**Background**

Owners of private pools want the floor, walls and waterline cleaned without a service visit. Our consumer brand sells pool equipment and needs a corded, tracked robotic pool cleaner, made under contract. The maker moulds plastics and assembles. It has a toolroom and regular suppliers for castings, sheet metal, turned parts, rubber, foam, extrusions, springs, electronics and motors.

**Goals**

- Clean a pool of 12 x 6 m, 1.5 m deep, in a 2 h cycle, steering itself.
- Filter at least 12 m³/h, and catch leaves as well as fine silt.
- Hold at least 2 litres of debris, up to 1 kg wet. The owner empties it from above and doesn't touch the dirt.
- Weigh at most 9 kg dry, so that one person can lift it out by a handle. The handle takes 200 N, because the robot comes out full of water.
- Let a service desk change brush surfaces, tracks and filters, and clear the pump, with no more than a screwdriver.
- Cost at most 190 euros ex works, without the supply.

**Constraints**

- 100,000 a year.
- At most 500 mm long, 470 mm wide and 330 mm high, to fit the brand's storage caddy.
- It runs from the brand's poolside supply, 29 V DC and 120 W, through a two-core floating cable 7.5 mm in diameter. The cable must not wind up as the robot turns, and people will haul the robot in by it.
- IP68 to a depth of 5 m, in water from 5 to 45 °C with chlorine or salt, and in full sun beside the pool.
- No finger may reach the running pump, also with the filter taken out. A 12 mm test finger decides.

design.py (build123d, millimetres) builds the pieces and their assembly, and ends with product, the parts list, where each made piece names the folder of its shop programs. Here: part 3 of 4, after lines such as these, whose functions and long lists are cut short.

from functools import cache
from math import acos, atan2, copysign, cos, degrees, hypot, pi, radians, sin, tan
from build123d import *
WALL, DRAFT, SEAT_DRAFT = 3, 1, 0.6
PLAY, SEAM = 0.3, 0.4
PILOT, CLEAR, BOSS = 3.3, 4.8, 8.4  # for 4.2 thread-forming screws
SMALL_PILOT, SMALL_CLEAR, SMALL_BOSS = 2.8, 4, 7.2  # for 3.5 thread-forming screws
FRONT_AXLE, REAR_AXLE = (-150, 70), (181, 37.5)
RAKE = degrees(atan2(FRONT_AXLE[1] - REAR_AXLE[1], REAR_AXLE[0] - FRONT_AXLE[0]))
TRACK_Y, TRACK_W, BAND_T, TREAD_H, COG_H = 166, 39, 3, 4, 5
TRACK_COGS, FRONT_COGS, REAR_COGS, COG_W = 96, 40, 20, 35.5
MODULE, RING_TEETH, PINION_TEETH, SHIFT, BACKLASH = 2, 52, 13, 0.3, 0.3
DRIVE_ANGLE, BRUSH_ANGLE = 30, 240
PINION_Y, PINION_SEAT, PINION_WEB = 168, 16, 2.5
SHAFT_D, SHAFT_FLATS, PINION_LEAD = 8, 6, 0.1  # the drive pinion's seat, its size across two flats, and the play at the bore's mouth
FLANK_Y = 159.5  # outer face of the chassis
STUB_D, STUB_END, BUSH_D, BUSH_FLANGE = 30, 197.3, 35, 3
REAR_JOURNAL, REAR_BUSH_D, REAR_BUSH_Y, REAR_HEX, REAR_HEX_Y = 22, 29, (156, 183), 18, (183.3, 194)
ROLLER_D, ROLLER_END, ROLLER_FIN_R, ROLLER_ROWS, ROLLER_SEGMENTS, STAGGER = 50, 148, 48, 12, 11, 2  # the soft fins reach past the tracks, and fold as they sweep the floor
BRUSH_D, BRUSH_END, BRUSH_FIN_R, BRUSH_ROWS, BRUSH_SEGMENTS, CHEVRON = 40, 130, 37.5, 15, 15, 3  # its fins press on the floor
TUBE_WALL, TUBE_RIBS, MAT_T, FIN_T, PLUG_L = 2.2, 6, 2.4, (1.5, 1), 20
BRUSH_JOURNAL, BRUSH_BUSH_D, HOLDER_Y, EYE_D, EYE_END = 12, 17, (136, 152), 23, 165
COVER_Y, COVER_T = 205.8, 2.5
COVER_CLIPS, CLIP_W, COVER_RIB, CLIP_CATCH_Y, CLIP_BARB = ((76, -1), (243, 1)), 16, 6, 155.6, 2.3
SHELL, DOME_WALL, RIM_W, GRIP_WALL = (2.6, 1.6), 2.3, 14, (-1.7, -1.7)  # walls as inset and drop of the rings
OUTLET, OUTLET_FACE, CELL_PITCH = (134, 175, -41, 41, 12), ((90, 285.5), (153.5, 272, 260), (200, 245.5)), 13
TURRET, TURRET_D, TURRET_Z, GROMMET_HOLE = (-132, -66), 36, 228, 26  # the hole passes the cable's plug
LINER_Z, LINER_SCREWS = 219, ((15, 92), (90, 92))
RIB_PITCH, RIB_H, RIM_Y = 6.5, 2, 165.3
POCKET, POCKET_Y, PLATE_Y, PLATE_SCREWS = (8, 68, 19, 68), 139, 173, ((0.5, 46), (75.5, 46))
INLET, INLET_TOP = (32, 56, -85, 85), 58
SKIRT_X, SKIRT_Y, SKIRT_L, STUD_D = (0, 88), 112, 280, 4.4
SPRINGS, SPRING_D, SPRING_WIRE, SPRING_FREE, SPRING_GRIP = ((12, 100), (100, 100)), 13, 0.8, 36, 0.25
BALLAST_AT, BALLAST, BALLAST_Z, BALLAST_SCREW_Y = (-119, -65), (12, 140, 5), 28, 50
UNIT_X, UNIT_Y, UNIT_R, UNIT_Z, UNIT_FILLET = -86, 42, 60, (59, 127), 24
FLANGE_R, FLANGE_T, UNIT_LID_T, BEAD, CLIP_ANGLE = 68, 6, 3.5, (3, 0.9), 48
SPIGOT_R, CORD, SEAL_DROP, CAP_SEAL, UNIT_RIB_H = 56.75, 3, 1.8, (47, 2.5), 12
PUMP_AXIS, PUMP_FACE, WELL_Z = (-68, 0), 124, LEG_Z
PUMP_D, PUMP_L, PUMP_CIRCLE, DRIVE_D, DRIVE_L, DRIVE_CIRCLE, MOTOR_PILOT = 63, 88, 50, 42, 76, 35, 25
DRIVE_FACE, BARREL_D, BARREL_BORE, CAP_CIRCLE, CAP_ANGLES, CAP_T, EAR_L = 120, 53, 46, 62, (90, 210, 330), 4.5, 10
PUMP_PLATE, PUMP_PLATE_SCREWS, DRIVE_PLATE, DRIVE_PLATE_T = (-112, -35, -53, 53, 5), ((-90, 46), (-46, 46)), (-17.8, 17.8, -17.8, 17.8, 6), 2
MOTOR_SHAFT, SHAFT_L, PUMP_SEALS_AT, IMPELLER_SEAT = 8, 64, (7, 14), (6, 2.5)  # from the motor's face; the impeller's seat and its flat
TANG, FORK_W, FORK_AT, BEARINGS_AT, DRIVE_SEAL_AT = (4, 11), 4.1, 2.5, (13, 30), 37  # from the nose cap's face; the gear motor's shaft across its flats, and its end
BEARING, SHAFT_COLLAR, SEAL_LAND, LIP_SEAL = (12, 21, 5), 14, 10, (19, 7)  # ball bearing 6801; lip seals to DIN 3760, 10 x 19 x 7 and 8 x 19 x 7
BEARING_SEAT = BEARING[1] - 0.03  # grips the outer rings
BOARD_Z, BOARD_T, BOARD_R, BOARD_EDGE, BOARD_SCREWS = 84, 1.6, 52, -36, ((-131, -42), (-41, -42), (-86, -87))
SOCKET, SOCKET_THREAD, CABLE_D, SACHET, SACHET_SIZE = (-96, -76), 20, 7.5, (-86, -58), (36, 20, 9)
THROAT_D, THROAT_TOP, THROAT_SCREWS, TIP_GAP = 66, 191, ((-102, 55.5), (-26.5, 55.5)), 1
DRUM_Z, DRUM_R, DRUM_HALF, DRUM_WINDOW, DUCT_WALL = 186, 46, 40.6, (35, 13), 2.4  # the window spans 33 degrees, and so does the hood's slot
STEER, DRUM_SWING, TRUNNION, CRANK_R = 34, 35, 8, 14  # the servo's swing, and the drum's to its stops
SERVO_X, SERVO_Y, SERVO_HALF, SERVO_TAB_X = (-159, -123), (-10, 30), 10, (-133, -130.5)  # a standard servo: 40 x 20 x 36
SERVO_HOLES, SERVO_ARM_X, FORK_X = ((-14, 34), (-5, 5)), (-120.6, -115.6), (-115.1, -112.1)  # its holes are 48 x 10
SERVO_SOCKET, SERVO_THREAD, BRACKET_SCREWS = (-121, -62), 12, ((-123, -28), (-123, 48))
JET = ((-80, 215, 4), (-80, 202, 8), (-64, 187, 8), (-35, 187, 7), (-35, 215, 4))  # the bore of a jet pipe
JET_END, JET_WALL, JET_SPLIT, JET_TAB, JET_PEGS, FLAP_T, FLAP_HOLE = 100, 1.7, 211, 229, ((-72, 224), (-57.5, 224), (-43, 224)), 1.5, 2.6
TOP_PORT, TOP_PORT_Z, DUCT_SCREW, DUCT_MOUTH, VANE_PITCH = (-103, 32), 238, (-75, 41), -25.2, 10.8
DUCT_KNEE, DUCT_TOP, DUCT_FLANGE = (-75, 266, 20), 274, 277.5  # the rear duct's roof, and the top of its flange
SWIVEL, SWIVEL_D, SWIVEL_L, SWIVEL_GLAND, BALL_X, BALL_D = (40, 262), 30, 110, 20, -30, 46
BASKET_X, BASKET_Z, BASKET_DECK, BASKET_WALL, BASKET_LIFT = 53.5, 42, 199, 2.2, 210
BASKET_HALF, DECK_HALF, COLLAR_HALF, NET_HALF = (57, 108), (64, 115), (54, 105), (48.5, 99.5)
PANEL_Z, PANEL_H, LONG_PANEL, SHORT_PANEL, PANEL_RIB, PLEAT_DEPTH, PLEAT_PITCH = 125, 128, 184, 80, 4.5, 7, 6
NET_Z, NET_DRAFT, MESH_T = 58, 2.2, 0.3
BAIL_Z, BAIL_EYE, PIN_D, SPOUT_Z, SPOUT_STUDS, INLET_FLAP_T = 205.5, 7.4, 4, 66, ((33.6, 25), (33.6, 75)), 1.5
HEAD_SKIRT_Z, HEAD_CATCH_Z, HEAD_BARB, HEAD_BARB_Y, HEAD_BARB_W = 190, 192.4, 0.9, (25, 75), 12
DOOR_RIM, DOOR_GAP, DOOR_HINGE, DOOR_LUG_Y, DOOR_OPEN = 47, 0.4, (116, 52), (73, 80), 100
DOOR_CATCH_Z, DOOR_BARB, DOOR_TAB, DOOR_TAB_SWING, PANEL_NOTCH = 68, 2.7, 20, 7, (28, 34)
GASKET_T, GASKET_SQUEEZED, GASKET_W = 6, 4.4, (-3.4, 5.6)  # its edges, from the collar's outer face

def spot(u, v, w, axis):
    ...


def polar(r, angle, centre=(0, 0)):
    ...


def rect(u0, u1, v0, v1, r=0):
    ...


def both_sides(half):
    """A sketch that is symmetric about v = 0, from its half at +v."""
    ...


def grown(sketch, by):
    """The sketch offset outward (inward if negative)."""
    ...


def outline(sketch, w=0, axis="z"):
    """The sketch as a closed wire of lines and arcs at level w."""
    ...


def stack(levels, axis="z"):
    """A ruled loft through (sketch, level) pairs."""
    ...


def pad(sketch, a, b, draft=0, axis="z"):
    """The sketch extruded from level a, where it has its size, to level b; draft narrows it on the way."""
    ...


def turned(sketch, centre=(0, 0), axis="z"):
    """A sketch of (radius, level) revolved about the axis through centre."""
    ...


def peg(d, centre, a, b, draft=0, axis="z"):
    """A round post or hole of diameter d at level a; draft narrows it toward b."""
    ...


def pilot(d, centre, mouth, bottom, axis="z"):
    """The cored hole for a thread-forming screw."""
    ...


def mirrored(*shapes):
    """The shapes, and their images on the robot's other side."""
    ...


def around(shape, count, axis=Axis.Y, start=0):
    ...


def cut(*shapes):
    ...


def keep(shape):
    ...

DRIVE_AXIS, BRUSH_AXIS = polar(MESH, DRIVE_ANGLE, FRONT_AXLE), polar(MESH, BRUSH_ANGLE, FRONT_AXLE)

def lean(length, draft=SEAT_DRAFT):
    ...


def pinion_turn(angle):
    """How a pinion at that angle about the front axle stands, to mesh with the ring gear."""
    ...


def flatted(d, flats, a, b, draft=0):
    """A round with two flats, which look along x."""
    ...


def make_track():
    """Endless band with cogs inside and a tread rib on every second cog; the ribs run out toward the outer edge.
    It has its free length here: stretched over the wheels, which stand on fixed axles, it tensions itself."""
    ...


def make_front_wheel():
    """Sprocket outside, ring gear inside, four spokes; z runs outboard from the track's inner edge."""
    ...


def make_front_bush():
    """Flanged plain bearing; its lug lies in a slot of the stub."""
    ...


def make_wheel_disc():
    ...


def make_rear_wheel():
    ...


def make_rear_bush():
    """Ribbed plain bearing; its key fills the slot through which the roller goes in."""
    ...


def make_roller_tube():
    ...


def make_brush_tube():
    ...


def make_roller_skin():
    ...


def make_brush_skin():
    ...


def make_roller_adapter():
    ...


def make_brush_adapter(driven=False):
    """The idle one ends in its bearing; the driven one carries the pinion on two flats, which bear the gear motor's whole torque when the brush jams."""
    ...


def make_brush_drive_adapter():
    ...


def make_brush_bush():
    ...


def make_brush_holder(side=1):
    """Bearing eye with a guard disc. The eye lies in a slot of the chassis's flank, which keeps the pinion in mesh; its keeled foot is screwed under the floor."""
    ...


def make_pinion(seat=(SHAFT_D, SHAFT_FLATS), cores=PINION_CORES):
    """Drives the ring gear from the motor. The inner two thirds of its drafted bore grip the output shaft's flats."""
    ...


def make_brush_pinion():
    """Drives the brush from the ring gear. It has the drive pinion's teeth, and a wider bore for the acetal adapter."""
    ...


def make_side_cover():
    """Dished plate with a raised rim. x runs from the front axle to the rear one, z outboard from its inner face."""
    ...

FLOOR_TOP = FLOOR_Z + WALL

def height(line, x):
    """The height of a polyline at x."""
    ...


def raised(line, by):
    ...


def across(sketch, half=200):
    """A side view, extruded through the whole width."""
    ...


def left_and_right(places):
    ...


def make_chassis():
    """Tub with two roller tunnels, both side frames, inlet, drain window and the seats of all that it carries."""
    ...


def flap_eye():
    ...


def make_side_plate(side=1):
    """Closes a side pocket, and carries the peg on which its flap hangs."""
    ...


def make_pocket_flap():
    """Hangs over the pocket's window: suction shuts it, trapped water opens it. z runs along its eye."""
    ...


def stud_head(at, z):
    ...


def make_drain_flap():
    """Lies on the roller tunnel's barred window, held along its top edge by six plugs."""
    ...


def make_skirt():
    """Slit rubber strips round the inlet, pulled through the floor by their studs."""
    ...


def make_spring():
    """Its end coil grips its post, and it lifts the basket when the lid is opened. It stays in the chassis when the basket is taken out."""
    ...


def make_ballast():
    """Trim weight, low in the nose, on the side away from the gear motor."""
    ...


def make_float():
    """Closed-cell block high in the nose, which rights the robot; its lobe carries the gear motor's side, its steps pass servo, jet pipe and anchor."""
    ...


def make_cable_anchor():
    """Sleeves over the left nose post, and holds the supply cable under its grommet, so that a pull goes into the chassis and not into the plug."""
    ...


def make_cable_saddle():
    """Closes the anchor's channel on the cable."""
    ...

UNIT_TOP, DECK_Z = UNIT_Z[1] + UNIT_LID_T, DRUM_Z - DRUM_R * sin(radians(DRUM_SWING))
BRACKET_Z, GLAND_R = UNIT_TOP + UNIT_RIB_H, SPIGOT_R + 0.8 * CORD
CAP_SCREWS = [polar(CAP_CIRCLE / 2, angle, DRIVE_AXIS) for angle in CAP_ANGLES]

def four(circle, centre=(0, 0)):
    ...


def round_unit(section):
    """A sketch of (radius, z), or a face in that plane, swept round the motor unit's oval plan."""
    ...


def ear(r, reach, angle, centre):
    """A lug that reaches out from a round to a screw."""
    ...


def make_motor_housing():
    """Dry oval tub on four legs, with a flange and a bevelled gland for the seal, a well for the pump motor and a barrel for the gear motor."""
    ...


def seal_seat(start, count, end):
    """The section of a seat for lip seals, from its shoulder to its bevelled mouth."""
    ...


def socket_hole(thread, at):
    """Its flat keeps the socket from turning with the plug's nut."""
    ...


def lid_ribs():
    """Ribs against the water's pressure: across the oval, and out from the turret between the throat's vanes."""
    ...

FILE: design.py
def make_motor_lid():
    """Its spigot carries the seal and squeezes it radially, so the clips bear no seal load. The pump's plate is screwed under it into blind bosses;
    only the shaft, in two lip seals, and the two sockets pass through it. It also carries the servo and the throat."""
    low, posts, plate_screws = UNIT_Z[1], left_and_right(THROAT_SCREWS), left_and_right(PUMP_PLATE_SCREWS)
    seat, bead, turret, heads = DECK_Z - DUCT_WALL, FLANGE_R - BEAD[0], PUMP_FACE + PUMP_SEALS_AT[1] + LIP_SEAL[1] + 1.5, four(PUMP_CIRCLE, PUMP_AXIS)
    with BuildPart() as lid:
        add(round_unit([(0, low), (FLANGE_R, low), (FLANGE_R - 0.05, UNIT_TOP + BEAD[1] / 3), (FLANGE_R - 1.2, UNIT_TOP + BEAD[1]),
                        (bead, UNIT_TOP + BEAD[1]), (bead, UNIT_TOP), (0, UNIT_TOP)]))
        add(round_unit([(SPIGOT_R - 2.4, low), (SPIGOT_R - 2.3, low - 8.5), (SPIGOT_R - 1, low - 8.5), (SPIGOT_R - 0.03, low - 6.3),
                        (SPIGOT_R + 0.02, low - SEAL_DROP), (GLAND_R - 0.2, low - SEAL_DROP), (GLAND_R - 0.1, low)]))
        cut(*(place * pad(rect(bead - 3, bead, -CLIP_W / 2 - PLAY, CLIP_W / 2 + PLAY), UNIT_LID_T, UNIT_LID_T + 1) for place in clip_places()))
        add([place * lug for place in clip_places()
             for lug in mirrored(pad(rect(bead - 4, bead + 1, CLIP_W / 2 + 0.2, CLIP_W / 2 + 2.2), UNIT_LID_T, UNIT_LID_T + 2.8, DRAFT))])
        add([*lid_ribs(), *(peg(14.5, p, UNIT_TOP, UNIT_TOP + WALL, 10) for p in heads)])
        add([turned([(0, UNIT_TOP), (4.6, UNIT_TOP), (4.2, seat), (3.2, seat), (3.2, seat + 1.6), (2.8, seat + 2), (0, seat + 2)], p) for p in posts])
        add([peg(SMALL_BOSS + 0.6, p, UNIT_TOP, BRACKET_Z, DRAFT) for p in (*BRACKET_SCREWS, *plate_screws)])
        add(turned([(0, low - 0.9), (MOTOR_PILOT / 2 - 0.3, low - 0.9), (MOTOR_PILOT / 2, low - 0.6), (MOTOR_PILOT / 2, low + 1), (13.2, low + 1), (12.9, turret), (0, turret)], PUMP_AXIS))
        cut(turned([(0, low - 1), (6.6, low - 1), (6.5, PUMP_FACE + PUMP_SEALS_AT[0]), *seal_seat(PUMP_FACE + PUMP_SEALS_AT[0], 2, turret)], PUMP_AXIS))
        cut(*(peg(9, p, low, UNIT_TOP, DRAFT) for p in heads), socket_hole(SOCKET_THREAD, SOCKET), socket_hole(SERVO_THREAD, SERVO_SOCKET))
        cut(*(pilot(SMALL_PILOT, p, BRACKET_Z, UNIT_TOP + 1) for p in BRACKET_SCREWS), *(pilot(SMALL_PILOT, p, low, BRACKET_Z - WALL) for p in plate_screws),
            *(pilot(PILOT + 0.1, p, DECK_Z, UNIT_TOP + 2.2) for p in posts))
    return lid.part


def pump_plate_holes():
    return [(MOTOR_PILOT + 0.1, PUMP_AXIS), *((4.5, p) for p in four(PUMP_CIRCLE, PUMP_AXIS)), *((SMALL_CLEAR, p) for p in left_and_right(PUMP_PLATE_SCREWS))]


def drive_plate_holes():
    return [(MOTOR_PILOT + 0.1, (0, 0)), *((3.4, p) for p in four(DRIVE_CIRCLE))]


def make_plate(sketch, holes, thick):
    with BuildPart() as plate:
        with BuildSketch():
            add(Face(outline(sketch)))
            for d, at in holes:
                with Locations(at):
                    Circle(d / 2, mode=Mode.SUBTRACT)
        extrude(amount=thick)
    return plate.part


def make_pump_plate():
    """Carries the pump motor inside the dry housing, and spreads its heat over the lid, which the pumped water cools. Its big hole centres motor and lid."""
    return make_plate(rect(*PUMP_PLATE), pump_plate_holes(), UNIT_Z[1] - PUMP_FACE)


def make_drive_plate():
    """Screwed to the gear motor's face; its square lies between the nose cap's spigots, which take the motor's torque."""
    return make_plate(rect(*DRIVE_PLATE), drive_plate_holes(), DRIVE_PLATE_T)


def make_nose_cap():
    """Closes the barrel, carries the output shaft in two bearings behind a lip seal, and pilots in the chassis wall. Its four spigots key the drive plate."""
    (bore, cord), (first, second), r = CAP_SEAL, BEARINGS_AT, BEARING_SEAT / 2
    a, b, groove, end, heads = DRIVE_FACE, DRIVE_FACE + CAP_T, (bore + cord) / 2, RIM_Y - DRIVE_FACE, four(DRIVE_CIRCLE, DRIVE_AXIS)
    outside = [(0, 0), (14, 0), (13.75, second - 6), (13.15, second - 4), (12.95, end - 0.8), (12.2, end), (0, end)]
    inside = [(0, -1), (r + 0.7, -1), (r + 0.45, first - 1.2), (r, first), (r, second + BEARING[2]), (8.8, second + BEARING[2]), (8.5, DRIVE_SEAL_AT),
              *seal_seat(DRIVE_SEAL_AT, 1, end)]
    with BuildPart() as cap:
        add([peg(BARREL_D + 5, DRIVE_AXIS, a, b, DRAFT, "y"), *(pad(ear(4, CAP_CIRCLE / 2, angle, DRIVE_AXIS), a, b, DRAFT, "y") for angle in CAP_ANGLES)])
        add(turned([(0, a), (0, a - DRIVE_PLATE_T + 0.1), (BARREL_BORE / 2 - 0.55, a - DRIVE_PLATE_T + 0.1),
                    (BARREL_BORE / 2 - 0.2, a - 1.3), (BARREL_BORE / 2 - 0.2, a)], DRIVE_AXIS, "y"))
        pocket = [pad(grown(rect(*DRIVE_PLATE), 0.15), a - 3, a, axis="y"), *around(pad(rect(12, 25, 12, 25), a - 3, a, axis="y"), 4)]
        cut(*(room.translate(spot(*DRIVE_AXIS, 0, "y")) for room in pocket))
        add([turned(raised(outside, a), DRIVE_AXIS, "y"), *(peg(11.5, p, b, b + 1.2, 20, "y") for p in heads)])
        cut(turned(raised(inside, a), DRIVE_AXIS, "y"), turned(rect(groove - 0.65 * cord, groove + 0.65 * cord, a - 1, a + 0.8 * cord), DRIVE_AXIS, "y"))
        cut(*(peg(SMALL_CLEAR, p, a, b, axis="y") for p in CAP_SCREWS), *(peg(6.4, p, a, a + 2.8, DRAFT, "y") for p in heads))
    return cap.part


def make_housing_clip():
    """Spans flange and lid, and snaps behind the lid's bead. x is the radius, z = 0 the joint."""
    back, tip, catch, low, high = FLANGE_R + 0.05, UNIT_R + 1.5, FLANGE_R - BEAD[0] - 0.05, -FLANGE_T, UNIT_LID_T + BEAD[1]
    section = [(tip, low - 0.8), (tip + 1, low - 0.24), (back, low), (back, high + 0.05), (catch, high + 0.05), (catch, UNIT_LID_T),
               (tip + 1.6, UNIT_LID_T), (tip, high + 0.5), (tip, high + 2.2), (back + 2.2, high + 2.4, 2), (back + 2.2, low - 2.5, 2),
               (tip, low - 2.4)]
    with BuildPart() as clip:
        add(stack([(grown(section, -lean(abs(y))), y) for y in (-CLIP_W / 2, 0, CLIP_W / 2)], "y"))
    return clip.part


def shaft_section():
    """The output shaft from its fork to its tip: two bearing seats with a collar between them, the seal's land with a 20 degree lead-in, the pinion's seat."""
    (first, second), (bore, _, wide), seat = BEARINGS_AT, BEARING, SHAFT_L - PINION_SEAT - 0.5
    steps = [(bore - 0.3, FORK_AT), (bore - 0.3, first - 0.5), (bore + 0.01, first), (bore + 0.01, first + wide), (SHAFT_COLLAR, first + wide), (SHAFT_COLLAR, second),
             (bore + 0.01, second), (bore + 0.01, second + wide), (bore - 0.6, second + wide + 0.8), (SEAL_LAND, second + wide + 0.8), (SEAL_LAND, seat - 2.75),
             (SHAFT_D, seat), (SHAFT_D, SHAFT_L - 0.5), (SHAFT_D - 1, SHAFT_L)]
    return [(d / 2, z) for d, z in steps]


def make_output_shaft():
    """Runs in its own two bearings; its fork floats on the gear motor's flats and takes only torque. z = 0 is the nose cap's face."""
    with BuildPart() as shaft:
        with BuildSketch(Plane.XZ):
            Polygon((0, FORK_AT), *shaft_section(), (0, SHAFT_L), align=None)
        revolve(axis=Axis.Z)
        cut(pad(rect(-FORK_W / 2, FORK_W / 2, -SHAFT_COLLAR, SHAFT_COLLAR), 0, TANG[1] + 0.5))
        cut(*around(pad(rect(SHAFT_FLATS / 2, SHAFT_D, -SHAFT_D, SHAFT_D), SHAFT_L - PINION_SEAT - 0.5, SHAFT_L), 2, Axis.Z))
        cut(drilled(3.3, SHAFT_L, SHAFT_L - 15, 118), peg(4, (0, 0), SHAFT_L, SHAFT_L - 12))
    return shaft.part


def drilled(d, a, b, point):
    """A hole from level a to b that ends in the drill's point."""
    return turned([(0, a), (d / 2, a), (d / 2, b), (0, b + copysign(d / 2 / tan(radians(point / 2)), b - a))])


def board_outline():
    """About the centre of the housing's left end."""
    return [(-BOARD_R, BOARD_EDGE + UNIT_Y, 2), (-BOARD_R, -BOARD_R, BOARD_R), (BOARD_R, -BOARD_R, BOARD_R), (BOARD_R, BOARD_EDGE + UNIT_Y, 2)]


def on_board(at):
    return at[0] - UNIT_X, at[1] + UNIT_Y


def make_control_board():
    with BuildPart() as board:
        extrude(Face(outline(board_outline())), BOARD_T, dir=(0, 0, 1))
        with Locations([on_board(p) for p in BOARD_SCREWS]):
            Hole(SMALL_CLEAR / 2, 2 * BOARD_T)
    return board.part


# ---------------------------------------------------------------- Pump and jets
HUB_D, HUB_H = 14, PINION_SEAT + PINION_WEB


def blade(under=False):
    """One twisted blade along +x, or the room under its middle face."""
    def section(r, half, rise, thick):
        low, high = HUB_H / 2 - rise, HUB_H / 2 + rise
        if under:
            return [(-half, -20), (half, -20), (half, high), (-half, low)], r
        return [(-half, low - thick), (half, high - thick), (half, high + thick), (-half, low + thick)], r
    return stack([section(4, 5, 6, 1.8), section(THROAT_D / 2, 22, 6.2, 1)], "x")


def make_impeller():
    d, flat = IMPELLER_SEAT
    with BuildPart() as impeller:
        add(peg(HUB_D, (0, 0), 0, HUB_H, SEAT_DRAFT))
        root = blade(True) & peg(HUB_D + 0.5, (0, 0), HUB_H, 0, SEAT_DRAFT)
        add(around(blade().fuse(root) & peg(THROAT_D - 2 * TIP_GAP, (0, 0), 0, HUB_H), 3, Axis.Z))
        cut(peg(d + 0.32, (0, 0), 0, PINION_SEAT, 0.55) & pad(rect(-d, flat + 0.16, -d, d), 0, PINION_SEAT, 0.55))
        cut(peg(3.4, (0, 0), 0, HUB_H + 1), peg(d + 2.1, (0, 0), -0.5, 0.6, 45))
    return impeller.part


def hood_plan(t):
    """The plan of the manifold's hood on the deck; t is 0 inside."""
    return rect(PUMP_AXIS[0] - DRUM_HALF - 0.6 - t, PUMP_AXIS[0] + DRUM_HALF + 0.6 + t, -70, 70)


def hood_feet():
    return [[(x - 5, way * (DRUM_R + 1)), (x + 5 if x < PUMP_AXIS[0] else x + 2, way * (DRUM_R + 1)), (x + 5, way * (y - 4)),
             (x + 5, way * (y + 5), 4), (x - 5, way * (y + 5), 4)]
            for x, y in THROAT_SCREWS for way in (1, -1)]


def trunnion_slots(by):
    """The notches in the hood's end walls; the throat's saddles rise into them."""
    r = TRUNNION / 2 + PLAY / 2 + by
    return [(-r - 0.3, DECK_Z - 1), (r + 0.3, DECK_Z - 1), (r, DRUM_Z + r, r - 0.1), (-r, DRUM_Z + r, r - 0.1)]

def make_throat():
    """Deck with the ring round the impeller and two saddles for the diverter; the vanes under it keep fingers out."""
    low, r = DECK_Z - DUCT_WALL, THROAT_D / 2
    (x0, _, _), (x1, _, _) = hood_plan(DUCT_WALL)[:2]
    with BuildPart() as throat:
        add([pad(rect(x0, x1, -DRUM_R - 4, DRUM_R + 4, 2), low, DECK_Z), *(pad(foot, low, DECK_Z) for foot in hood_feet())])
        add(peg(THROAT_D + 2 * DUCT_WALL + 0.4, PUMP_AXIS, DECK_Z, THROAT_TOP, SEAT_DRAFT))
        add([pad(rect(x, x + 2.4, -TRUNNION / 2 - 0.2, TRUNNION / 2 + 0.2), DECK_Z, DRUM_Z - 2, SEAT_DRAFT) for x in (x0, x1 - 2.4)])
        add(around(pad(rect(PUMP_AXIS[0] + r + 3, PUMP_AXIS[0] + r + 9.5, -1, 1), low, UNIT_TOP + 8, DRAFT), 20, Axis((*PUMP_AXIS, 0), (0, 0, 1)),
                   9))
        cut(turned([(0, low - 1), (r + 2.4, low - 1), (r + 2.4, low), (r + 0.35, low, 2), (r, THROAT_TOP), (0, THROAT_TOP)], PUMP_AXIS))
        cut(*(peg(TRUNNION + PLAY, (0, DRUM_Z), x - 3, x + 3, axis="x") for x in (x0, x1)),
            *(peg(7, p, low, DECK_Z) for p in left_and_right(THROAT_SCREWS)))
    return throat.part


def drum_body(t):
    x, half = PUMP_AXIS[0], DRUM_HALF - t
    return peg(2 * (DRUM_R - t), (0, DRUM_Z), x - 50, x + 50, axis="x") & pad(rect(x - half, x + half, -60, 60), DRUM_Z, DRUM_Z + 50, SEAT_DRAFT)


def top_window():
    (long, wide), x = DRUM_WINDOW, PUMP_AXIS[0]
    return pad(rect(x - long, x + long, -wide, wide, 3), DRUM_Z + 50, DRUM_Z + 38, DRAFT)


def trunnion_core(way, reach=DRUM_HALF + 10):
    return peg(TRUNNION - 4.6, (0, DRUM_Z), PUMP_AXIS[0] + way * DRUM_HALF, PUMP_AXIS[0] + way * reach, axis="x")


def make_diverter():
    """Half drum that rocks over the throat. Level, its window lies under the hood's slot and it covers both side ports; tipped, it shuts the slot
    and bares one port, which then takes the whole flow. Its fork drops over the servo's crank."""
    x, mouth = PUMP_AXIS[0], DRUM_Z - CRANK_R - 5
    slot = both_sides([(DRUM_Z - CRANK_R + 4, 2.9), (mouth + 1, 3), (mouth, 4)])
    with BuildPart() as diverter:
        add(drum_body(0))
        cut(drum_body(2.2), top_window())
        add([peg(TRUNNION, (0, DRUM_Z), x + way * (DRUM_HALF - 2.2), end, axis="x") for way, end in ((1, x + DRUM_HALF + 3), (-1, FORK_X[0] + 0.1))])
        add(pad(rect(*FORK_X, -7.5, 7.5), DRUM_Z, mouth, SEAT_DRAFT) - pad([(y, z) for z, y in slot], *FORK_X, axis="x"))
        cut(trunnion_core(1), trunnion_core(-1))
    return diverter.part


def servo_screws():
    return [(y, DRUM_Z + z) for y in SERVO_HOLES[0] for z in SERVO_HOLES[1]]


def make_servo_bracket():
    """Stands on the motor lid's ribs, and holds the servo on the diverter's axis."""
    (y0, y1), face, t = SERVO_Y, SERVO_TAB_X[0], 2.5
    left, right, top, seat, toe = y0 - 11, y1 + 11, DRUM_Z + SERVO_HALF, DRUM_Z - SERVO_HALF - SEAM, BRACKET_SCREWS[0][0] + 6
    upright = [(left, BRACKET_Z), (right, BRACKET_Z), (right, top, 3), (y1 + SEAM, top), (y1 + SEAM, seat), (y0 - SEAM, seat), (y0 - SEAM, top),
               (left, top, 3)]
    foot = [(face - t, BRACKET_Z), (toe, BRACKET_Z), (toe, BRACKET_Z + t - 0.06), (face - t, BRACKET_Z + t + 0.12)]
    gusset = across([(face - 1, BRACKET_Z + 1), (toe - 1, BRACKET_Z + 1), (face - 1, seat)])
    with BuildPart() as bracket:
        add(pad(upright, face - t, face, axis="x") - pad(rect(y0, y1, BRACKET_Z + 9, seat - 8, 4), face - t, face, axis="x"))
        add(across(foot) & pad(rect(BRACKET_SCREWS[0][1] - 5, BRACKET_SCREWS[1][1] + 5, 120, 150), face - t, toe, SEAT_DRAFT, "x"))
        add([gusset & pad(rect(y - 1.1, y + 1.1, 120, 200), face - 1, toe, SEAT_DRAFT, "x") for y in (left + 1.5, right - 1.5)])
        add([peg(SMALL_BOSS - 0.2, p, face - t, face - 8, DRAFT, "x") for p in servo_screws()])
        cut(*(pilot(SMALL_PILOT, p, face, face - 8, axis="x") for p in servo_screws()),
            *(peg(SMALL_CLEAR, p, BRACKET_Z, BRACKET_Z + 3) for p in BRACKET_SCREWS))
    return bracket.part


def hood_body(t):
    """The manifold's hood, t outside its inner face."""
    r = DRUM_R + 0.5 + t
    foot = r / cos(radians(2)) + lean(DRUM_Z - DECK_Z, 2)
    arch = [Vector(-130, *p) for p in ((foot, DECK_Z), *(polar(r, angle, (0, DRUM_Z)) for angle in (2, 90, 178)), (-foot, DECK_Z))]
    hood = Solid.extrude(Face(Wire([Edge.make_line(*arch[:2]), Edge.make_three_point_arc(*arch[1:4]), Edge.make_line(*arch[3:]),
                                    Edge.make_line(arch[4], arch[0])])), (130, 0, 0))
    return hood & pad(hood_plan(t), DECK_Z - 1, TOP_PORT_Z + 1, SEAT_DRAFT)


def jet_bore():
    return pad(JET, JET_END, 30, 0.55, "y")


def make_manifold():
    """Hood over the diverter, with a slot into the chimney to the rear duct, and a jet pipe to each side whose tab carries a flap.
    With the impeller cover off, it lifts out between the grilles and bares the impeller."""
    (front, half), t, root, screws, flap_face = TOP_PORT, DUCT_WALL, 30, left_and_right([DUCT_SCREW]), JET_END + FLAP_T
    chimney = pad(rect(front - t, 0, -half - t, half + t), TOP_PORT_Z, DRUM_Z + 14, -SEAT_DRAFT) & pad(hood_plan(t), DECK_Z - 1, TOP_PORT_Z + 1, SEAT_DRAFT)
    tab = pad(rect(JET[0][0] - JET_WALL, JET[-1][0] + JET_WALL, JET_END - t, JET_END + 1), JET_SPLIT, JET_TAB, SEAT_DRAFT) & across(rect(-100, 0, 200, 240), JET_END)
    stud = [(0, JET_END - 1), (1.7, JET_END - 1), (1.65, flap_face + 1), (1, flap_face + 2.5), (0, flap_face + 2.5)]
    with BuildPart() as manifold:
        add([hood_body(t), chimney])
        add(mirrored(pad(grown(JET, JET_WALL), JET_END, root, -0.55, "y"), tab, *(turned(stud, p, "y") for p in JET_PEGS)))
        add([*(pad(foot, DECK_Z, DECK_Z + WALL) for foot in hood_feet()), *(peg(SMALL_BOSS + 0.6, p, JET_SPLIT, TOP_PORT_Z, SEAT_DRAFT) for p in screws)])
        cut(hood_body(0), pad(rect(front, DUCT_MOUTH - t, -half, half), TOP_PORT_Z, DRUM_Z + 14, SEAT_DRAFT) - hood_body(t))
        cut(top_window(), *mirrored(jet_bore()), pad(trunnion_slots(0), -130, 0, axis="x"))
        cut(*(peg(CLEAR, p, DECK_Z, DECK_Z + WALL) for p in left_and_right(THROAT_SCREWS)),
            *(pilot(SMALL_PILOT, p, TOP_PORT_Z, TOP_PORT_Z - 19) for p in screws))
    return manifold.part


def duct_body(t):
    """The rear duct, t outside its inner face."""
    front, half, slope = TOP_PORT[0] - DUCT_WALL, TOP_PORT[1] + t, (DUCT_KNEE[:2], (DUCT_MOUTH, DUCT_TOP))
    side = [(front - 0.2, TOP_PORT_Z - 10), (10, TOP_PORT_Z - 10), (10, height(slope, 10)), DUCT_KNEE, (front + 0.05, TOP_PORT_Z + 3)]
    return across(grown(side, t - DUCT_WALL)) & pad(rect(-120, 0, -half, half), TOP_PORT_Z, 285, DRAFT)


def behind_duct():
    """All that lies behind the rear duct's mouth, which leans as the liner's walls do."""
    return across([(DUCT_MOUTH, TOP_PORT_Z), (20, TOP_PORT_Z), (20, DUCT_FLANGE), (DUCT_MOUTH + lean(DUCT_FLANGE - TOP_PORT_Z, 0.55), DUCT_FLANGE)], 60)


def make_rear_duct():
    """Elbow from the manifold's chimney to the duct in the lid, which laps its flange; the vanes in its mouth keep fingers out."""
    (x, y), half = DUCT_SCREW, OUTLET[3] + 2.5
    vanes = [pad(rect(DUCT_MOUTH - 13, DUCT_MOUTH - 1, k * VANE_PITCH - 0.95, k * VANE_PITCH + 0.95), DUCT_TOP, TOP_PORT_Z, 0.55) for k in range(-2, 3)]
    with BuildPart() as duct:
        add([duct_body(DUCT_WALL) & pad(rect(-120, DUCT_MOUTH, -50, 50), TOP_PORT_Z, 285),
             pad(rect(DUCT_MOUTH - 2.4, DUCT_MOUTH + 2, -half, half), TOP_PORT_Z, DUCT_FLANGE, SEAT_DRAFT),
             pad(rect(x - 5, x + 5, -y - 5, y + 5, 4), TOP_PORT_Z, TOP_PORT_Z + WALL)])
        cut(behind_duct(), duct_body(0).cut(*vanes), *(peg(SMALL_CLEAR, p, TOP_PORT_Z, TOP_PORT_Z + WALL) for p in left_and_right([DUCT_SCREW])))
    return duct.part


def jet_flap_outline():
    return grown([(x, JET_TAB - 1.1 if z > JET_SPLIT else z, r) for x, z, r in JET], 1.1)


def make_jet_flap():
    """Pegged to the pipe's tab, and kept there by the grille's neck, it hangs over the jet's mouth and keeps the hull's suction from drawing water in. x and y are the side view's x and z."""
    return make_plate(jet_flap_outline(), [(FLAP_HOLE, at) for at in JET_PEGS], FLAP_T)


# ---------------------------------------------------------------- Filter basket
FRAME_Z, LEDGE_Z, COLLAR_TOP = BASKET_Z + BASKET_WALL, BASKET_DECK - 2.4, LINER_Z - GASKET_SQUEEZED


def basket_plan(half, by=0, r=9):
    return grown(rect(BASKET_X - half[0], BASKET_X + half[0], -half[1], half[1], r), by)


def panel_place(k):
    """The inner face of the frame's k-th wall at its window's middle: rear, right, front, left. z points outward."""
    reach = BASKET_HALF[k % 2] - BASKET_WALL - lean(PANEL_Z - FRAME_Z)
    return Pos(BASKET_X, 0, PANEL_Z) * Rot(0, 0, 90 * k) * Location(Plane((reach, 0, 0), x_dir=(0, 1, 0), z_dir=(1, 0, lean(1))))


def panel_window(width, by=0):
    """The long one has a notch for the door's latch."""
    (wide, high), low, (first, *others) = PANEL_NOTCH, -PANEL_H / 2, rect(-width / 2, width / 2, -PANEL_H / 2, PANEL_H / 2, 5)
    notch = [(-wide / 2, low, 5), (-wide / 2, low + high, 4), (wide / 2, low + high, 4), (wide / 2, low, 5)] if width == LONG_PANEL else []
    return grown([first, *notch, *others], by)


def door_lug():
    """The right lug of the door's hinge; the open door's rim lands under its horn."""
    (x, z), (a, b), wall = DOOR_HINGE, DOOR_LUG_Y, BASKET_X + BASKET_HALF[0]

    def on_open_rim(level):
        u, v = wall + DOOR_GAP + BASKET_WALL + lean(level - BASKET_Z) - x, level - z
        return polar(hypot(u, v), degrees(atan2(v, u)) + DOOR_OPEN, DOOR_HINGE)

    tip = on_open_rim(BASKET_Z + 1.5)
    side = [(wall - 1, z - 4.2), (x + 2.4, z - 4, 3), on_open_rim(DOOR_RIM + 0.7), tip, (tip[0], tip[1] + 2), (x + 2, z + 4, 4), (wall - 1, z + 4.2)]
    return across(side) & pad(rect(a, b, z - 10, z + 10), wall - 1, x + 12, SEAT_DRAFT, "x")


def cage_half(z):
    return BASKET_HALF[0] - lean(z - FRAME_Z)


def round_basket(shape):
    """A shape on the basket's rear wall at y = 0, repeated for each barb of the top on both long walls."""
    return [copy for y in HEAD_BARB_Y for way in (1, -1) for copy in around(shape.translate((0, way * y, 0)), 2, Axis((BASKET_X, 0, 0), (0, 0, 1)))]


def make_basket_frame():
    """Four corner posts between two rings. The foot ring carries the door's lugs and its catch, the head ring eight barbs for the top."""
    wall, catch, head = BASKET_X - cage_half(DOOR_CATCH_Z), DOOR_CATCH_Z, BASKET_X + cage_half(HEAD_CATCH_Z)
    barb = [(wall + 1, catch - 7), (wall, catch - 7), (wall - DOOR_BARB, catch - 1), (wall - DOOR_BARB, catch), (wall + 1, catch)]
    top_barb = [(head + u, HEAD_CATCH_Z + v) for u, v in ((-1, 0), (HEAD_BARB, 0), (HEAD_BARB, 0.6), (-0.2, 3), (-1, 3))]
    with BuildPart() as frame:
        add(pad(basket_plan(BASKET_HALF), FRAME_Z, LEDGE_Z, SEAT_DRAFT))
        add([across(barb, 5.5), *mirrored(door_lug()), *round_basket(across(top_barb, HEAD_BARB_W / 2))])
        cut(pad(basket_plan(BASKET_HALF, -BASKET_WALL), FRAME_Z, LEDGE_Z, SEAT_DRAFT), peg(PIN_D - 0.08, DOOR_HINGE, -100, 100, axis="y"),
            *(panel_place(k) * pad(panel_window((LONG_PANEL, SHORT_PANEL)[k % 2], 0.15), -1, BASKET_WALL + 1) for k in range(4)))
    return frame.part


def top_windows(reach=4):
    """The windows in the top's skirt, into which the frame's barbs snap."""
    head, half = BASKET_X + cage_half(HEAD_CATCH_Z), HEAD_BARB_W / 2 + PLAY
    return round_basket(pad(rect(-half, half, HEAD_CATCH_Z - 0.05, LEDGE_Z), head, head + reach, axis="x"))


def make_basket_top():
    """Deck whose skirt snaps over the frame's head ring. Its collar carries the bail and the inner basket, and meets the gasket under the lid."""
    head = basket_plan(BASKET_HALF, 0.1 - lean(LEDGE_Z - FRAME_Z))
    with BuildPart() as top:
        add(pad(basket_plan(DECK_HALF, 0, 14), LEDGE_Z, BASKET_DECK, DRAFT))
        add([pad(basket_plan(COLLAR_HALF), BASKET_DECK, COLLAR_TOP, SEAT_DRAFT), pad(grown(head, BASKET_WALL), LEDGE_Z, HEAD_SKIRT_Z, DRAFT)])
        cut(pad(head, LEDGE_Z, HEAD_SKIRT_Z, -SEAT_DRAFT), pad(basket_plan(COLLAR_HALF, -BASKET_WALL - 0.2), BASKET_DECK, COLLAR_TOP, -SEAT_DRAFT))
        cut(pad(basket_plan(NET_HALF, PLAY), LEDGE_Z, BASKET_DECK, -DRAFT), peg(PIN_D + PLAY, (0, BAIL_Z), -20, 130, axis="x"), *top_windows())
    return top.part


def panel_barbs():
    return [(way, v) for way in (1, -1) for v in (-PANEL_H / 4, PANEL_H / 4)]


def barb_notch(width, way, v):
    return rect(way * (width / 2 - 0.05), way * (width / 2 + 4), v - 5, v + 5)


def make_panel(width):
    """Frame for a pleat pack, with a cross of ribs; the long one has diagonals and four thumb pads too.
    It goes into its window from inside, and four barbs snap out behind the wall."""
    top, catch, slant = PLEAT_DEPTH + PANEL_RIB, BASKET_WALL + 0.1, degrees(atan2(PANEL_H - 9, width - 9))
    rib = pad(rect(-width, width, -1.6, 1.6), PLEAT_DEPTH, top, DRAFT)
    ribs = [rib, rib.rotate(Axis.Z, 90)]
    if width == LONG_PANEL:
        ribs += [rib.rotate(Axis.Z, way * slant) for way in (1, -1)]
        ribs += [peg(17, (way * u, v), PLEAT_DEPTH, PLEAT_DEPTH + 2.5) for way in (1, -1) for u, v in ((width / 4, PANEL_H / 2 - 4), (width / 2 - 4, PANEL_H / 2 - 22))]
    with BuildPart() as panel:
        add([pad(panel_window(width, 3), -2, 0), pad(panel_window(width), 0, top, DRAFT)])
        cut(pad(panel_window(width, -2), -2, PLEAT_DEPTH, DRAFT))
        cut(pad(panel_window(width, -4.5), PLEAT_DEPTH, top, -DRAFT).cut(*ribs))
        cut(*(pad(barb_notch(width, way, v), -2, 0) for way, v in panel_barbs()))
        add([pad([(way * (width / 2 + u), z) for u, z in ((-1, catch), (0.65, catch), (0.65, catch + 0.8), (-0.2, catch + 4), (-1, catch + 4))],
                 v - 5, v + 5, axis="y") for way, v in panel_barbs()])
    return panel.part


def make_long_panel():
    return make_panel(LONG_PANEL)


def make_short_panel():
    return make_panel(SHORT_PANEL)


def make_pleats(width):
    half, count = width / 2 - 2.2, round(width / PLEAT_PITCH) * 2
    folds = [(half * (2 * k / count - 1), PLEAT_DEPTH - 1 if k % 2 == 0 else 0) for k in range(count + 1)]
    with BuildPart() as pleats:
        add(across([*folds, *raised(folds[::-1], 1)], PANEL_H / 2 - 2.2))
        keep(pad(panel_window(width, -2.2), -1, PLEAT_DEPTH + 1))
    return pleats.part


def spout(by, low=BASKET_Z, top=SPOUT_Z):
    return pad(grown(rect(*INLET, 2), 2.2 + by), low, top, DRAFT)


DOOR_EAR_Y, DOOR_FRONT = (DOOR_LUG_Y[1] + PLAY, DOOR_LUG_Y[1] + PLAY + WALL), BASKET_X - BASKET_HALF[0] - DOOR_GAP - lean(DOOR_RIM - FRAME_Z)


def door_tray():
    return pad(basket_plan(BASKET_HALF, DOOR_GAP), FRAME_Z, DOOR_RIM, -SEAT_DRAFT)


def door_tab():
    """The side view of the door's latch, up its inner face and down its outer one."""
    catch = DOOR_CATCH_Z
    return [(DOOR_FRONT - u, z) for u, z in ((0, DOOR_RIM), (0.27, catch + 4), (5, catch + 10), (6.4, catch + 8.8), (2.1, catch + 3.3), (BASKET_WALL, DOOR_RIM))]


def make_basket_door():
    """Hinged under the frame at the rear, and latched at the front by a tab that a finger pulls out.
    Its flared spout sleeves over the chassis's inlet and carries the non-return flap; four flared cups find the springs."""
    (x0, x1, y0, y1), (x, z), (a, b), catch = INLET, DOOR_HINGE, DOOR_EAR_Y, DOOR_CATCH_Z
    ear = [(x - 4.6, BASKET_Z), (x + 0.5, BASKET_Z), (x + 4.6, DOOR_RIM), (x + 4.45, z + 4.5, 4.3), (x - 4.45, z + 4.5, 4.3), (x - 4.6, DOOR_RIM)]
    ears = [across(ear) & pad(rect(x - 9, x + 9, a, b), DOOR_RIM, DOOR_RIM + way * 12, SEAT_DRAFT) for way in (1, -1)]
    cup = [(SPRING_D / 2 + u, BASKET_Z - v) for u, v in ((0.5, 0), (3.6, 0), (3.5, 3), (2.4, 3))]
    with BuildPart() as door:
        add(pad(basket_plan(BASKET_HALF, DOOR_GAP + BASKET_WALL), BASKET_Z, DOOR_RIM, -SEAT_DRAFT))
        cut(door_tray())
        add([across(door_tab(), DOOR_TAB / 2), *mirrored(*ears)])
        cut(pad(rect(-6, 6, catch - 8, catch + 0.1), -20, 0, axis="x"), peg(PIN_D + PLAY, DOOR_HINGE, -100, 100, axis="y"))
        add([spout(BASKET_WALL), *(turned(cup, p) for p in left_and_right(SPRINGS))])
        cut(spout(0, top=SPOUT_Z - BASKET_WALL), pad(rect(x0 + 5, x1 + 1, y0, y1, 2), SPOUT_Z - 3, SPOUT_Z), pad(grown(rect(*INLET, 2), 3.8), BASKET_Z, BASKET_Z + 3, 35))
        cut(*(peg(STUD_D, p, SPOUT_Z - BASKET_WALL, SPOUT_Z) for p in left_and_right(SPOUT_STUDS)))
    return door.part


def make_inlet_flap():
    """Lies on the spout, pulled through it by four studs; the inflow lifts it."""
    with BuildPart() as flap:
        add(pad(grown(rect(*INLET, 1), 3.8), 0, INLET_FLAP_T))
        for at in left_and_right(SPOUT_STUDS):
            add([peg(STUD_D, at, 0, -BASKET_WALL), stud_head(at, BASKET_WALL).mirror(Plane.XY)])
    return flap.part


def net_body(t, low=NET_Z, top=BASKET_DECK + 2):
    """The inner basket, t inside its outer face."""
    mouth = basket_plan(NET_HALF, -t - lean(BASKET_DECK - top, NET_DRAFT))
    foot = basket_plan([h - lean(BASKET_DECK - low, NET_DRAFT) for h in NET_HALF], -t)
    return stack([(mouth, top), (foot, low)])


def make_net_frame():
    """Tapered cage that hangs in the collar, with a lifting tab at each end; notches in its flange pass the heads of the bail's pins."""
    rows = ((NET_Z + 9, 127), (132, BASKET_DECK - 8))
    with BuildPart() as net:
        add([net_body(0), pad(basket_plan(COLLAR_HALF, -BASKET_WALL - 0.6), BASKET_DECK, BASKET_DECK + 2)])
        cut(net_body(2, NET_Z + 2), spout(BASKET_WALL + 1.2, NET_Z - 14))
        cut(*(pad(rect(BASKET_X + way * (NET_HALF[0] + 0.2), BASKET_X + way * 60, -5, 5), BASKET_DECK, BASKET_DECK + 2) for way in (1, -1)))
        add(mirrored(pad(rect(BASKET_X - 14, BASKET_X + 14, NET_HALF[1] - 1.8, NET_HALF[1] + 0.4), BASKET_DECK + 2, BASKET_DECK + 11, DRAFT)))
        cut(*(pad(rect(y + 2, y + 40, *row, 3), -20, 130, axis="x") for y in (-84, -42, 0, 42) for row in rows))
        cut(*(across(rect(BASKET_X + x + 2, BASKET_X + x + 31, *row, 3)) for x in (-33, 0) for row in rows))
    return net.part


def make_net_mesh():
    with BuildPart() as mesh:
        add(net_body(2, NET_Z + 5, BASKET_DECK - 2))
        cut(net_body(2 + MESH_T))
    return mesh.part


def make_bail():
    """Folds down round the collar, where its grip lies on the deck. Its eyes grip two grooved pins, whose heads lie inside the collar."""
    inner, outer, end = COLLAR_HALF[0] + 0.4, COLLAR_HALF[0] + 4.4, COLLAR_HALF[1] + 3
    high = BAIL_Z - BASKET_DECK
    plan = [(BASKET_X + u, v, r) for u, v, r in ((inner, -7, 0), (outer, -7, 0), (outer, end + 8, 14), (-outer, end + 8, 14), (-outer, -7, 0),
                                                 (-inner, -7, 0), (-inner, end, 10), (inner, end, 10))]
    side = [(-6, BAIL_Z - 5.5, 5), (end - 30, BAIL_Z - 5.5), (end - 15, BASKET_DECK), (end + 9, BASKET_DECK), (end + 9, BAIL_Z + high),
            (end - 15, BAIL_Z + high), (end - 30, BAIL_Z + 5.5), (-6, BAIL_Z + 5.5, 5)]
    groove = [(BASKET_X + u, end + v) for u, v in ((-52, -0.3), (-45, 2.3), (45, 2.3), (52, -0.3), (52, 2.8), (45, 5.7), (-45, 5.7), (-52, 2.8))]
    with BuildPart() as bail:
        add(stack([(grown(plan, -lean(high, 2)), BASKET_DECK), (plan, BAIL_Z), (grown(plan, -lean(high, 2)), BAIL_Z + high)]))
        keep(pad(side, -20, 130, axis="x"))
        add([peg(PIN_D + 5, (0, BAIL_Z), BASKET_X + way * (inner + 1), BASKET_X + way * (inner + BAIL_EYE), axis="x") for way in (1, -1)])
        cut(peg(PIN_D - 0.08, (0, BAIL_Z), -20, 130, axis="x"), *(pad(groove, BAIL_Z + way * 1.2, BAIL_Z + way * high, -DRAFT) for way in (1, -1)))
    return bail.part


# ---------------------------------------------------------------- Bought parts
def revolved(sketch):
    with BuildPart() as part:
        add(turned(sketch))
    return part.part


def make_screw(d, length, head, high, point):
    """Pan head with a cross recess; point is the length of its tip's cone."""
    recess = [(-0.26 * head, high), (0.26 * head, high), (0.08 * head, 0.3 * high), (-0.08 * head, 0.3 * high)]
    with BuildPart() as screw:
        add(turned([(0, -length), (0.4 if point > 1 else d / 2 - point, -length), (d / 2, point - length), (d / 2, 0), (head / 2, 0),
                    (head / 2, high, 0.5 * high), (0, high)]))
        cut(*(pad(recess, -0.06 * head, 0.06 * head, axis=axis) for axis in "xy"))
    return screw.part


def make_grooved_pin():
    """ISO 8746, 4 x 10; z = 0 is the underside of its head."""
    return revolved([(0, -10), (1.6, -10), (2, -9.2), (2, 0), (3.5, 0), (3.5, 2.4, 2.3), (0, 2.4)])


def make_washer(bore, d, high):
    return revolved(rect(bore / 2, d / 2, 0, high))


def make_o_ring(bore, cord):
    with BuildPart() as seal:
        Torus((bore + cord) / 2, cord / 2)
    return seal.part


def make_housing_seal():
    """A round O-ring, stretched by 3% onto the lid's oval spigot."""
    with BuildPart() as seal:
        add(round_unit(Face(Wire.make_circle(CORD / 2, Plane((SPIGOT_R + 0.4 * CORD, 0, UNIT_Z[1] - SEAL_DROP - 0.65 * CORD), z_dir=(0, 1, 0))))))
    return seal.part


def make_lip_seal(shaft):
    (d, high), r = LIP_SEAL, shaft / 2
    return revolved([(d / 2, 0), (d / 2, high), (d / 2 - 1.3, high), (d / 2 - 1.3, 2), (r + 2, 2), (r + 2, 6.5), (r + 0.6, 6.5), (r - 0.2, 5), (r + 0.6, 3), (r + 0.6, 1.5),
                     (r - 0.1, 0)])


def make_motor(d, length, circle, thread, terminals):
    """The case of a motor or gear motor: its face is z = 0; terminals is the box of its lead outlet."""
    with BuildPart() as motor:
        add(turned([(0, -length), (d / 2, -length, 2), (d / 2, 0), (MOTOR_PILOT / 2, 0), (MOTOR_PILOT / 2, 2), (0, 2)]))
        add(pad(rect(*terminals[:4], 1), *terminals[4:]))
        cut(peg(MOTOR_SHAFT + 0.1, (0, 0), 2, -20), *(peg(thread, p, 0, -10) for p in four(circle)))
    return motor.part


def make_gear_motor_shaft():
    """Ends in two flats. z = 0 is the motor's face."""
    flats, end = TANG[0], TANG[1] + DRIVE_PLATE_T
    with BuildPart() as shaft:
        add([peg(MOTOR_SHAFT, (0, 0), -19.9, 3), flatted(MOTOR_SHAFT, flats, 3, end)])
    return shaft.part


def make_pump_motor_shaft():
    """Ground where the seals run. Its end is stepped down behind a 20 degree lead-in, so that no lip meets the flat, and is tapped M3."""
    (d, flat), r, seat = IMPELLER_SEAT, MOTOR_SHAFT / 2, SHAFT_L - PINION_SEAT - 0.5
    with BuildPart() as shaft:
        add(turned([(0, -19.9), (r, -19.9), (r, seat - 2.75), (d / 2, seat), (d / 2, SHAFT_L - 0.4), (d / 2 - 0.4, SHAFT_L), (0, SHAFT_L)]))
        cut(pad(rect(flat, d, -d, d), seat, SHAFT_L), peg(3, (0, 0), SHAFT_L, SHAFT_L - 10))
    return shaft.part


def make_socket(thread):
    """Panel socket with a flat on its rear thread: z = 0 is the panel's face; a groove under the flange takes its O-ring."""
    r = thread / 2
    with BuildPart() as socket:
        add(turned([(0, -15), (r, -15), (r, 1.6), (r + 2.6, 1.6), (r + 2.6, 0), (r + 4, 0), (r + 4, 3.5), (r, 3.5), (r, 13), (0.7 * r, 13), (0.7 * r, 5), (0, 5)]))
        cut(pad(rect(r - 1, r + 1, -r, r), -15, 0))
    return socket.part


def make_socket_nut(thread):
    with BuildPart() as nut:
        with BuildSketch():
            RegularPolygon(thread / 2 + 3, 6, major_radius=False)
            Circle(thread / 2, mode=Mode.SUBTRACT)
        extrude(amount=-6)
    return nut.part


def make_plug(thread):
    """Plug with its fluted coupling nut; its moulded tail relieves the cable. z = 0 is the panel's face."""
    r = thread / 2
    with BuildPart() as plug:
        add(turned([(0, 5.2), (0.69 * r, 5.2), (0.69 * r, 13), (r, 13), (r, 4.5), (r + 2.5, 4.5), (r + 2.5, 19, 2), (0.8 * r, 19), (0.6 * r, 30),
                    (0, 30)]))
        cut(*(peg(3, polar(r + 3.2, 30 * k), 4, 20) for k in range(12)))
    return plug.part


def make_servo():
    """The case, with its two mounting tabs and its lead's sleeve."""
    (rear, face), (y0, y1) = SERVO_X, SERVO_Y
    with BuildPart() as servo:
        add(pad(rect(y0, y1, DRUM_Z - SERVO_HALF, DRUM_Z + SERVO_HALF, 1.5), rear, face, axis="x"))
        add(pad(rect(y0 - 7, y1 + 7, DRUM_Z - SERVO_HALF + 1, DRUM_Z + SERVO_HALF - 1, 1.5), *SERVO_TAB_X, axis="x"))
        add([peg(13, (0, DRUM_Z), face, face + 2, axis="x"), peg(6, (rear + 5, DRUM_Z), y0, y0 - 3, axis="y")])
        cut(peg(6.1, (0, DRUM_Z), face + 2, face - 8, axis="x"), *(peg(4.3, p, *SERVO_TAB_X, axis="x") for p in servo_screws()))
    return servo.part


def make_servo_arm():
    """The output shaft with the splined arm that it is sold with; the arm is tapped M3."""
    with BuildPart() as arm:
        add([peg(6, (0, DRUM_Z), SERVO_X[1] - 7.9, SERVO_ARM_X[0], axis="x"), peg(11, (0, DRUM_Z), *SERVO_ARM_X, axis="x")])
        add(pad([(-4.5, DRUM_Z), (-4, DRUM_Z - CRANK_R - 4, 3.5), (4, DRUM_Z - CRANK_R - 4, 3.5), (4.5, DRUM_Z)], *SERVO_ARM_X, axis="x"))
        cut(peg(3, (0, DRUM_Z - CRANK_R), *SERVO_ARM_X, axis="x"))
    return arm.part


def make_crank_screw():
    """ISO 4762 M3 x 5: its head is the crank's pin."""
    with BuildPart() as screw:
        add(turned([(0, -5), (1.15, -5), (1.5, -4.65), (1.5, 0), (2.75, 0), (2.75, 3, 0.3), (0, 3)]))
        with BuildSketch(Plane.XY.offset(3)):
            RegularPolygon(1.25, 6, major_radius=False)
        extrude(amount=-1.5, mode=Mode.SUBTRACT)
    return screw.part


def make_grommet():
    """Slit, to go round the cable after its plug has passed the cover. z = 0 is the face of the cover."""
    r, bore, t = GROMMET_HOLE / 2, CABLE_D / 2, DOME_WALL
    with BuildPart() as grommet:
        add(turned([(bore, -t - 2.5), (r - 0.5, -t - 2.5), (r + 0.7, -t - 0.6), (r + 0.7, -t), (r, -t), (r, 0), (r + 3.5, 0), (r + 3.5, 3, 1.5), (7.5, 4.5, 2), (6, 10), (bore, 10)]))
        cut(pad(rect(0, 2 * r, -0.1, 0.1), -6, 11))
    return grommet.part


def make_sachet():
    with BuildPart() as sachet:
        Box(*SACHET_SIZE, align=(Align.CENTER, Align.CENTER, Align.MIN))
        fillet(sachet.edges(), 3)
    return sachet.part


def make_cable_float():
    return revolved([(CABLE_D / 2, -27), (BALL_D / 2, -27, 19), (BALL_D / 2, 27, 19), (CABLE_D / 2, 27)])


def make_swivel_case():
    r, half = SWIVEL_D / 2, SWIVEL_L / 2
    return revolved([(0, SWIVEL_GLAND), (CABLE_D / 2, SWIVEL_GLAND), (CABLE_D / 2, 0), (6, 0), (8, 12), (r, 18, 3), (r, half + 20), (8.1, half + 20),
                     (8.1, half - 10), (0, half - 10)])


def make_swivel_rotor():
    r, half = SWIVEL_D / 2, SWIVEL_L / 2
    return revolved([(0, half - 9.9), (8, half - 9.9), (8, half + 20.2), (r - 1, half + 20.2), (r - 1, SWIVEL_L - 18, 3), (8, SWIVEL_L - 12),
                     (6, SWIVEL_L),
                     (CABLE_D / 2, SWIVEL_L), (CABLE_D / 2, SWIVEL_L - SWIVEL_GLAND), (0, SWIVEL_L - SWIVEL_GLAND)])


# ---------------------------------------------------------------- Places
SIDES = (1, -1)  # right, left


def outboard(side, at, y, turn=0):
    """On a transverse axis through at = (x, z): the piece's z points outboard, its x at the angle turn in the side view."""
    return Location(Plane((at[0], side * y, at[1]), x_dir=(cos(radians(turn)), 0, sin(radians(turn))), z_dir=(0, side, 0)))


def from_above(at, z):
    return Pos(at[0], at[1], z)


def from_below(at, z):
    return Pos(at[0], at[1], z) * Rot(180, 0, 0)


def from_behind(at, x):
    return Pos(x, *at) * Rot(0, 90, 0)


def track_side(side):
    """The left track is the right one, turned over about the line through both axles."""
    line = outboard(1, FRONT_AXLE, 0, -RAKE)
    return line * Rot(90 - 90 * side, 0, 0) * line.inverse() * Pos(0, TRACK_Y, 0)


def clip_places():
    return [Pos(UNIT_X, y, UNIT_Z[1]) * Rot(0, 0, angle) for y, angle in
            ((0, 0), (UNIT_Y, CLIP_ANGLE), (UNIT_Y, 180 - CLIP_ANGLE), (0, 180), (-UNIT_Y, 180 + CLIP_ANGLE), (-UNIT_Y, -CLIP_ANGLE))]


def copies(name, *numbers):
    return [f"{name}-{k}" for k in numbers]


if __name__ == "__main__":
    track, front_wheel, front_bush, wheel_disc, side_cover = make_track(), make_front_wheel(), make_front_bush(), make_wheel_disc(), make_side_cover()
    rear_wheel, rear_bush, roller_adapter, brush_bush, pinion = make_rear_wheel(), make_rear_bush(), make_roller_adapter(), make_brush_bush(), make_pinion()
    pocket_flap, jet_flap, spring, clip = make_pocket_flap(), make_jet_flap(), make_spring(), make_housing_clip()
    long_panel, short_panel, long_pleats, short_pleats = make_long_panel(), make_short_panel(), make_pleats(LONG_PANEL), make_pleats(SHORT_PANEL)
    screw, small_screw, short_screw = make_screw(4.2, 16, 8, 3.5, 3.4), make_screw(3.5, 13, 6.6, 2.9, 2.8), make_screw(3.5, 9.5, 6.6, 2.9, 2.8)
    m4, m3, grooved_pin = make_screw(4, 12, 8, 3.1, 0.5), make_screw(3, 10, 5.6, 2.4, 0.35), make_grooved_pin()
    inner_ring, outer_ring, pump_seal = make_washer(BEARING[0], 14.8, BEARING[2]), make_washer(15.3, *BEARING[1:]), make_lip_seal(MOTOR_SHAFT)
    gear_motor = make_motor(DRIVE_D, DRIVE_L, DRIVE_CIRCLE, 3, (-6, 6, -14, -6, -DRIVE_L - 4, -DRIVE_L))
    pump_motor = make_motor(PUMP_D, PUMP_L, PUMP_CIRCLE, 4, (-7, 7, -PUMP_D / 2 - 3, -PUMP_D / 2 + 2, -20, -10))

    on_drive, on_pump = outboard(1, DRIVE_AXIS, DRIVE_FACE), from_above(PUMP_AXIS, PUMP_FACE)
    on_shaft, behind_plate = on_drive * Rot(0, 0, -pinion_turn(DRIVE_ANGLE)), Pos(0, 0, -DRIVE_PLATE_T)
    brush_turn, roller_turn = pinion_turn(BRUSH_ANGLE) + 4 * 360 / PINION_TEETH, 2 * 360 / REAR_COGS - RAKE

    on_brush, on_roller = outboard(1, BRUSH_AXIS, 0, brush_turn), outboard(1, REAR_AXLE, 0, roller_turn)
    in_brush, in_roller = on_brush * Rot(0, 0, 3 * 360 / TUBE_RIBS), on_roller * Rot(0, 0, 2 * 360 / TUBE_RIBS)
    on_swivel = Pos(*SWIVEL, SWIVEL_D / 2) * Rot(0, 90, 0)

    assembly = Compound(children=[
        Pos() * make_chassis(),  # Chassis-1
        Pos() * make_drain_flap(),  # Drain flap-1
        Pos() * make_skirt(),  # Skirt-1
        Pos() * make_side_plate(1),  # Right side plate-1
        Pos() * make_side_plate(-1),  # Left side plate-1
        *[Pos(flap_eye()[0], s * (POCKET_Y + 10.5), flap_eye()[1]) * Rot(90, 0, 0) * pocket_flap for s in SIDES],  # Pocket flap
        *[from_above(p, FLOOR_TOP) * spring for p in left_and_right(SPRINGS)],  # Basket spring
        from_above(BALLAST_AT, BALLAST_Z) * make_ballast(),  # Ballast-1
        Pos() * make_float(),  # Float-1
        Pos() * make_cable_anchor(),  # Cable anchor-1
        Pos() * make_cable_saddle(),  # Cable saddle-1
        *[track_side(s) * track for s in SIDES],  # Track
        *[outboard(s, FRONT_AXLE, TRACK_Y, -RAKE) * front_wheel for s in SIDES],  # Front wheel
        *[outboard(s, FRONT_AXLE, FLANK_Y) * front_bush for s in SIDES],  # Front bush
        *[outboard(s, FRONT_AXLE, STUB_END) * wheel_disc for s in SIDES],  # Wheel disc
        *[outboard(s, FRONT_AXLE, COVER_Y, -RAKE) * side_cover for s in SIDES],  # Side cover
        *[outboard(s, REAR_AXLE, TRACK_Y, roller_turn) * rear_wheel for s in SIDES],  # Rear wheel
        *[outboard(s, REAR_AXLE, REAR_BUSH_Y[0]) * rear_bush for s in SIDES],  # Rear bush
        *[outboard(s, REAR_AXLE, ROLLER_END, roller_turn) * roller_adapter for s in SIDES],  # Roller adapter
        in_roller * make_roller_tube(),  # Roller tube-1
        in_roller * make_roller_skin(),  # Roller skin-1
        in_brush * make_brush_tube(),  # Brush tube-1
        in_brush * make_brush_skin(),  # Brush skin-1
        on_brush * Pos(0, 0, BRUSH_END) * make_brush_drive_adapter(),  # Brush drive adapter-1
        on_brush * Rot(180, 0, 0) * Pos(0, 0, BRUSH_END) * make_brush_adapter(),  # Brush adapter-1
        *[outboard(s, BRUSH_AXIS, HOLDER_Y[0]) * brush_bush for s in SIDES],  # Brush bush
        Pos() * make_brush_holder(1),  # Right brush holder-1
        Pos() * make_brush_holder(-1),  # Left brush holder-1
        on_shaft * Pos(0, 0, SHAFT_L - PINION_SEAT) * pinion,  # Pinion-1
        on_brush * Pos(0, 0, PINION_Y) * make_brush_pinion(),  # Brush pinion-1
        Pos() * make_motor_housing(),  # Motor housing-1
        Pos() * make_motor_lid(),  # Motor lid-1
        Pos() * make_nose_cap(),  # Nose cap-1
        *[place * clip for place in clip_places()],  # Housing clip
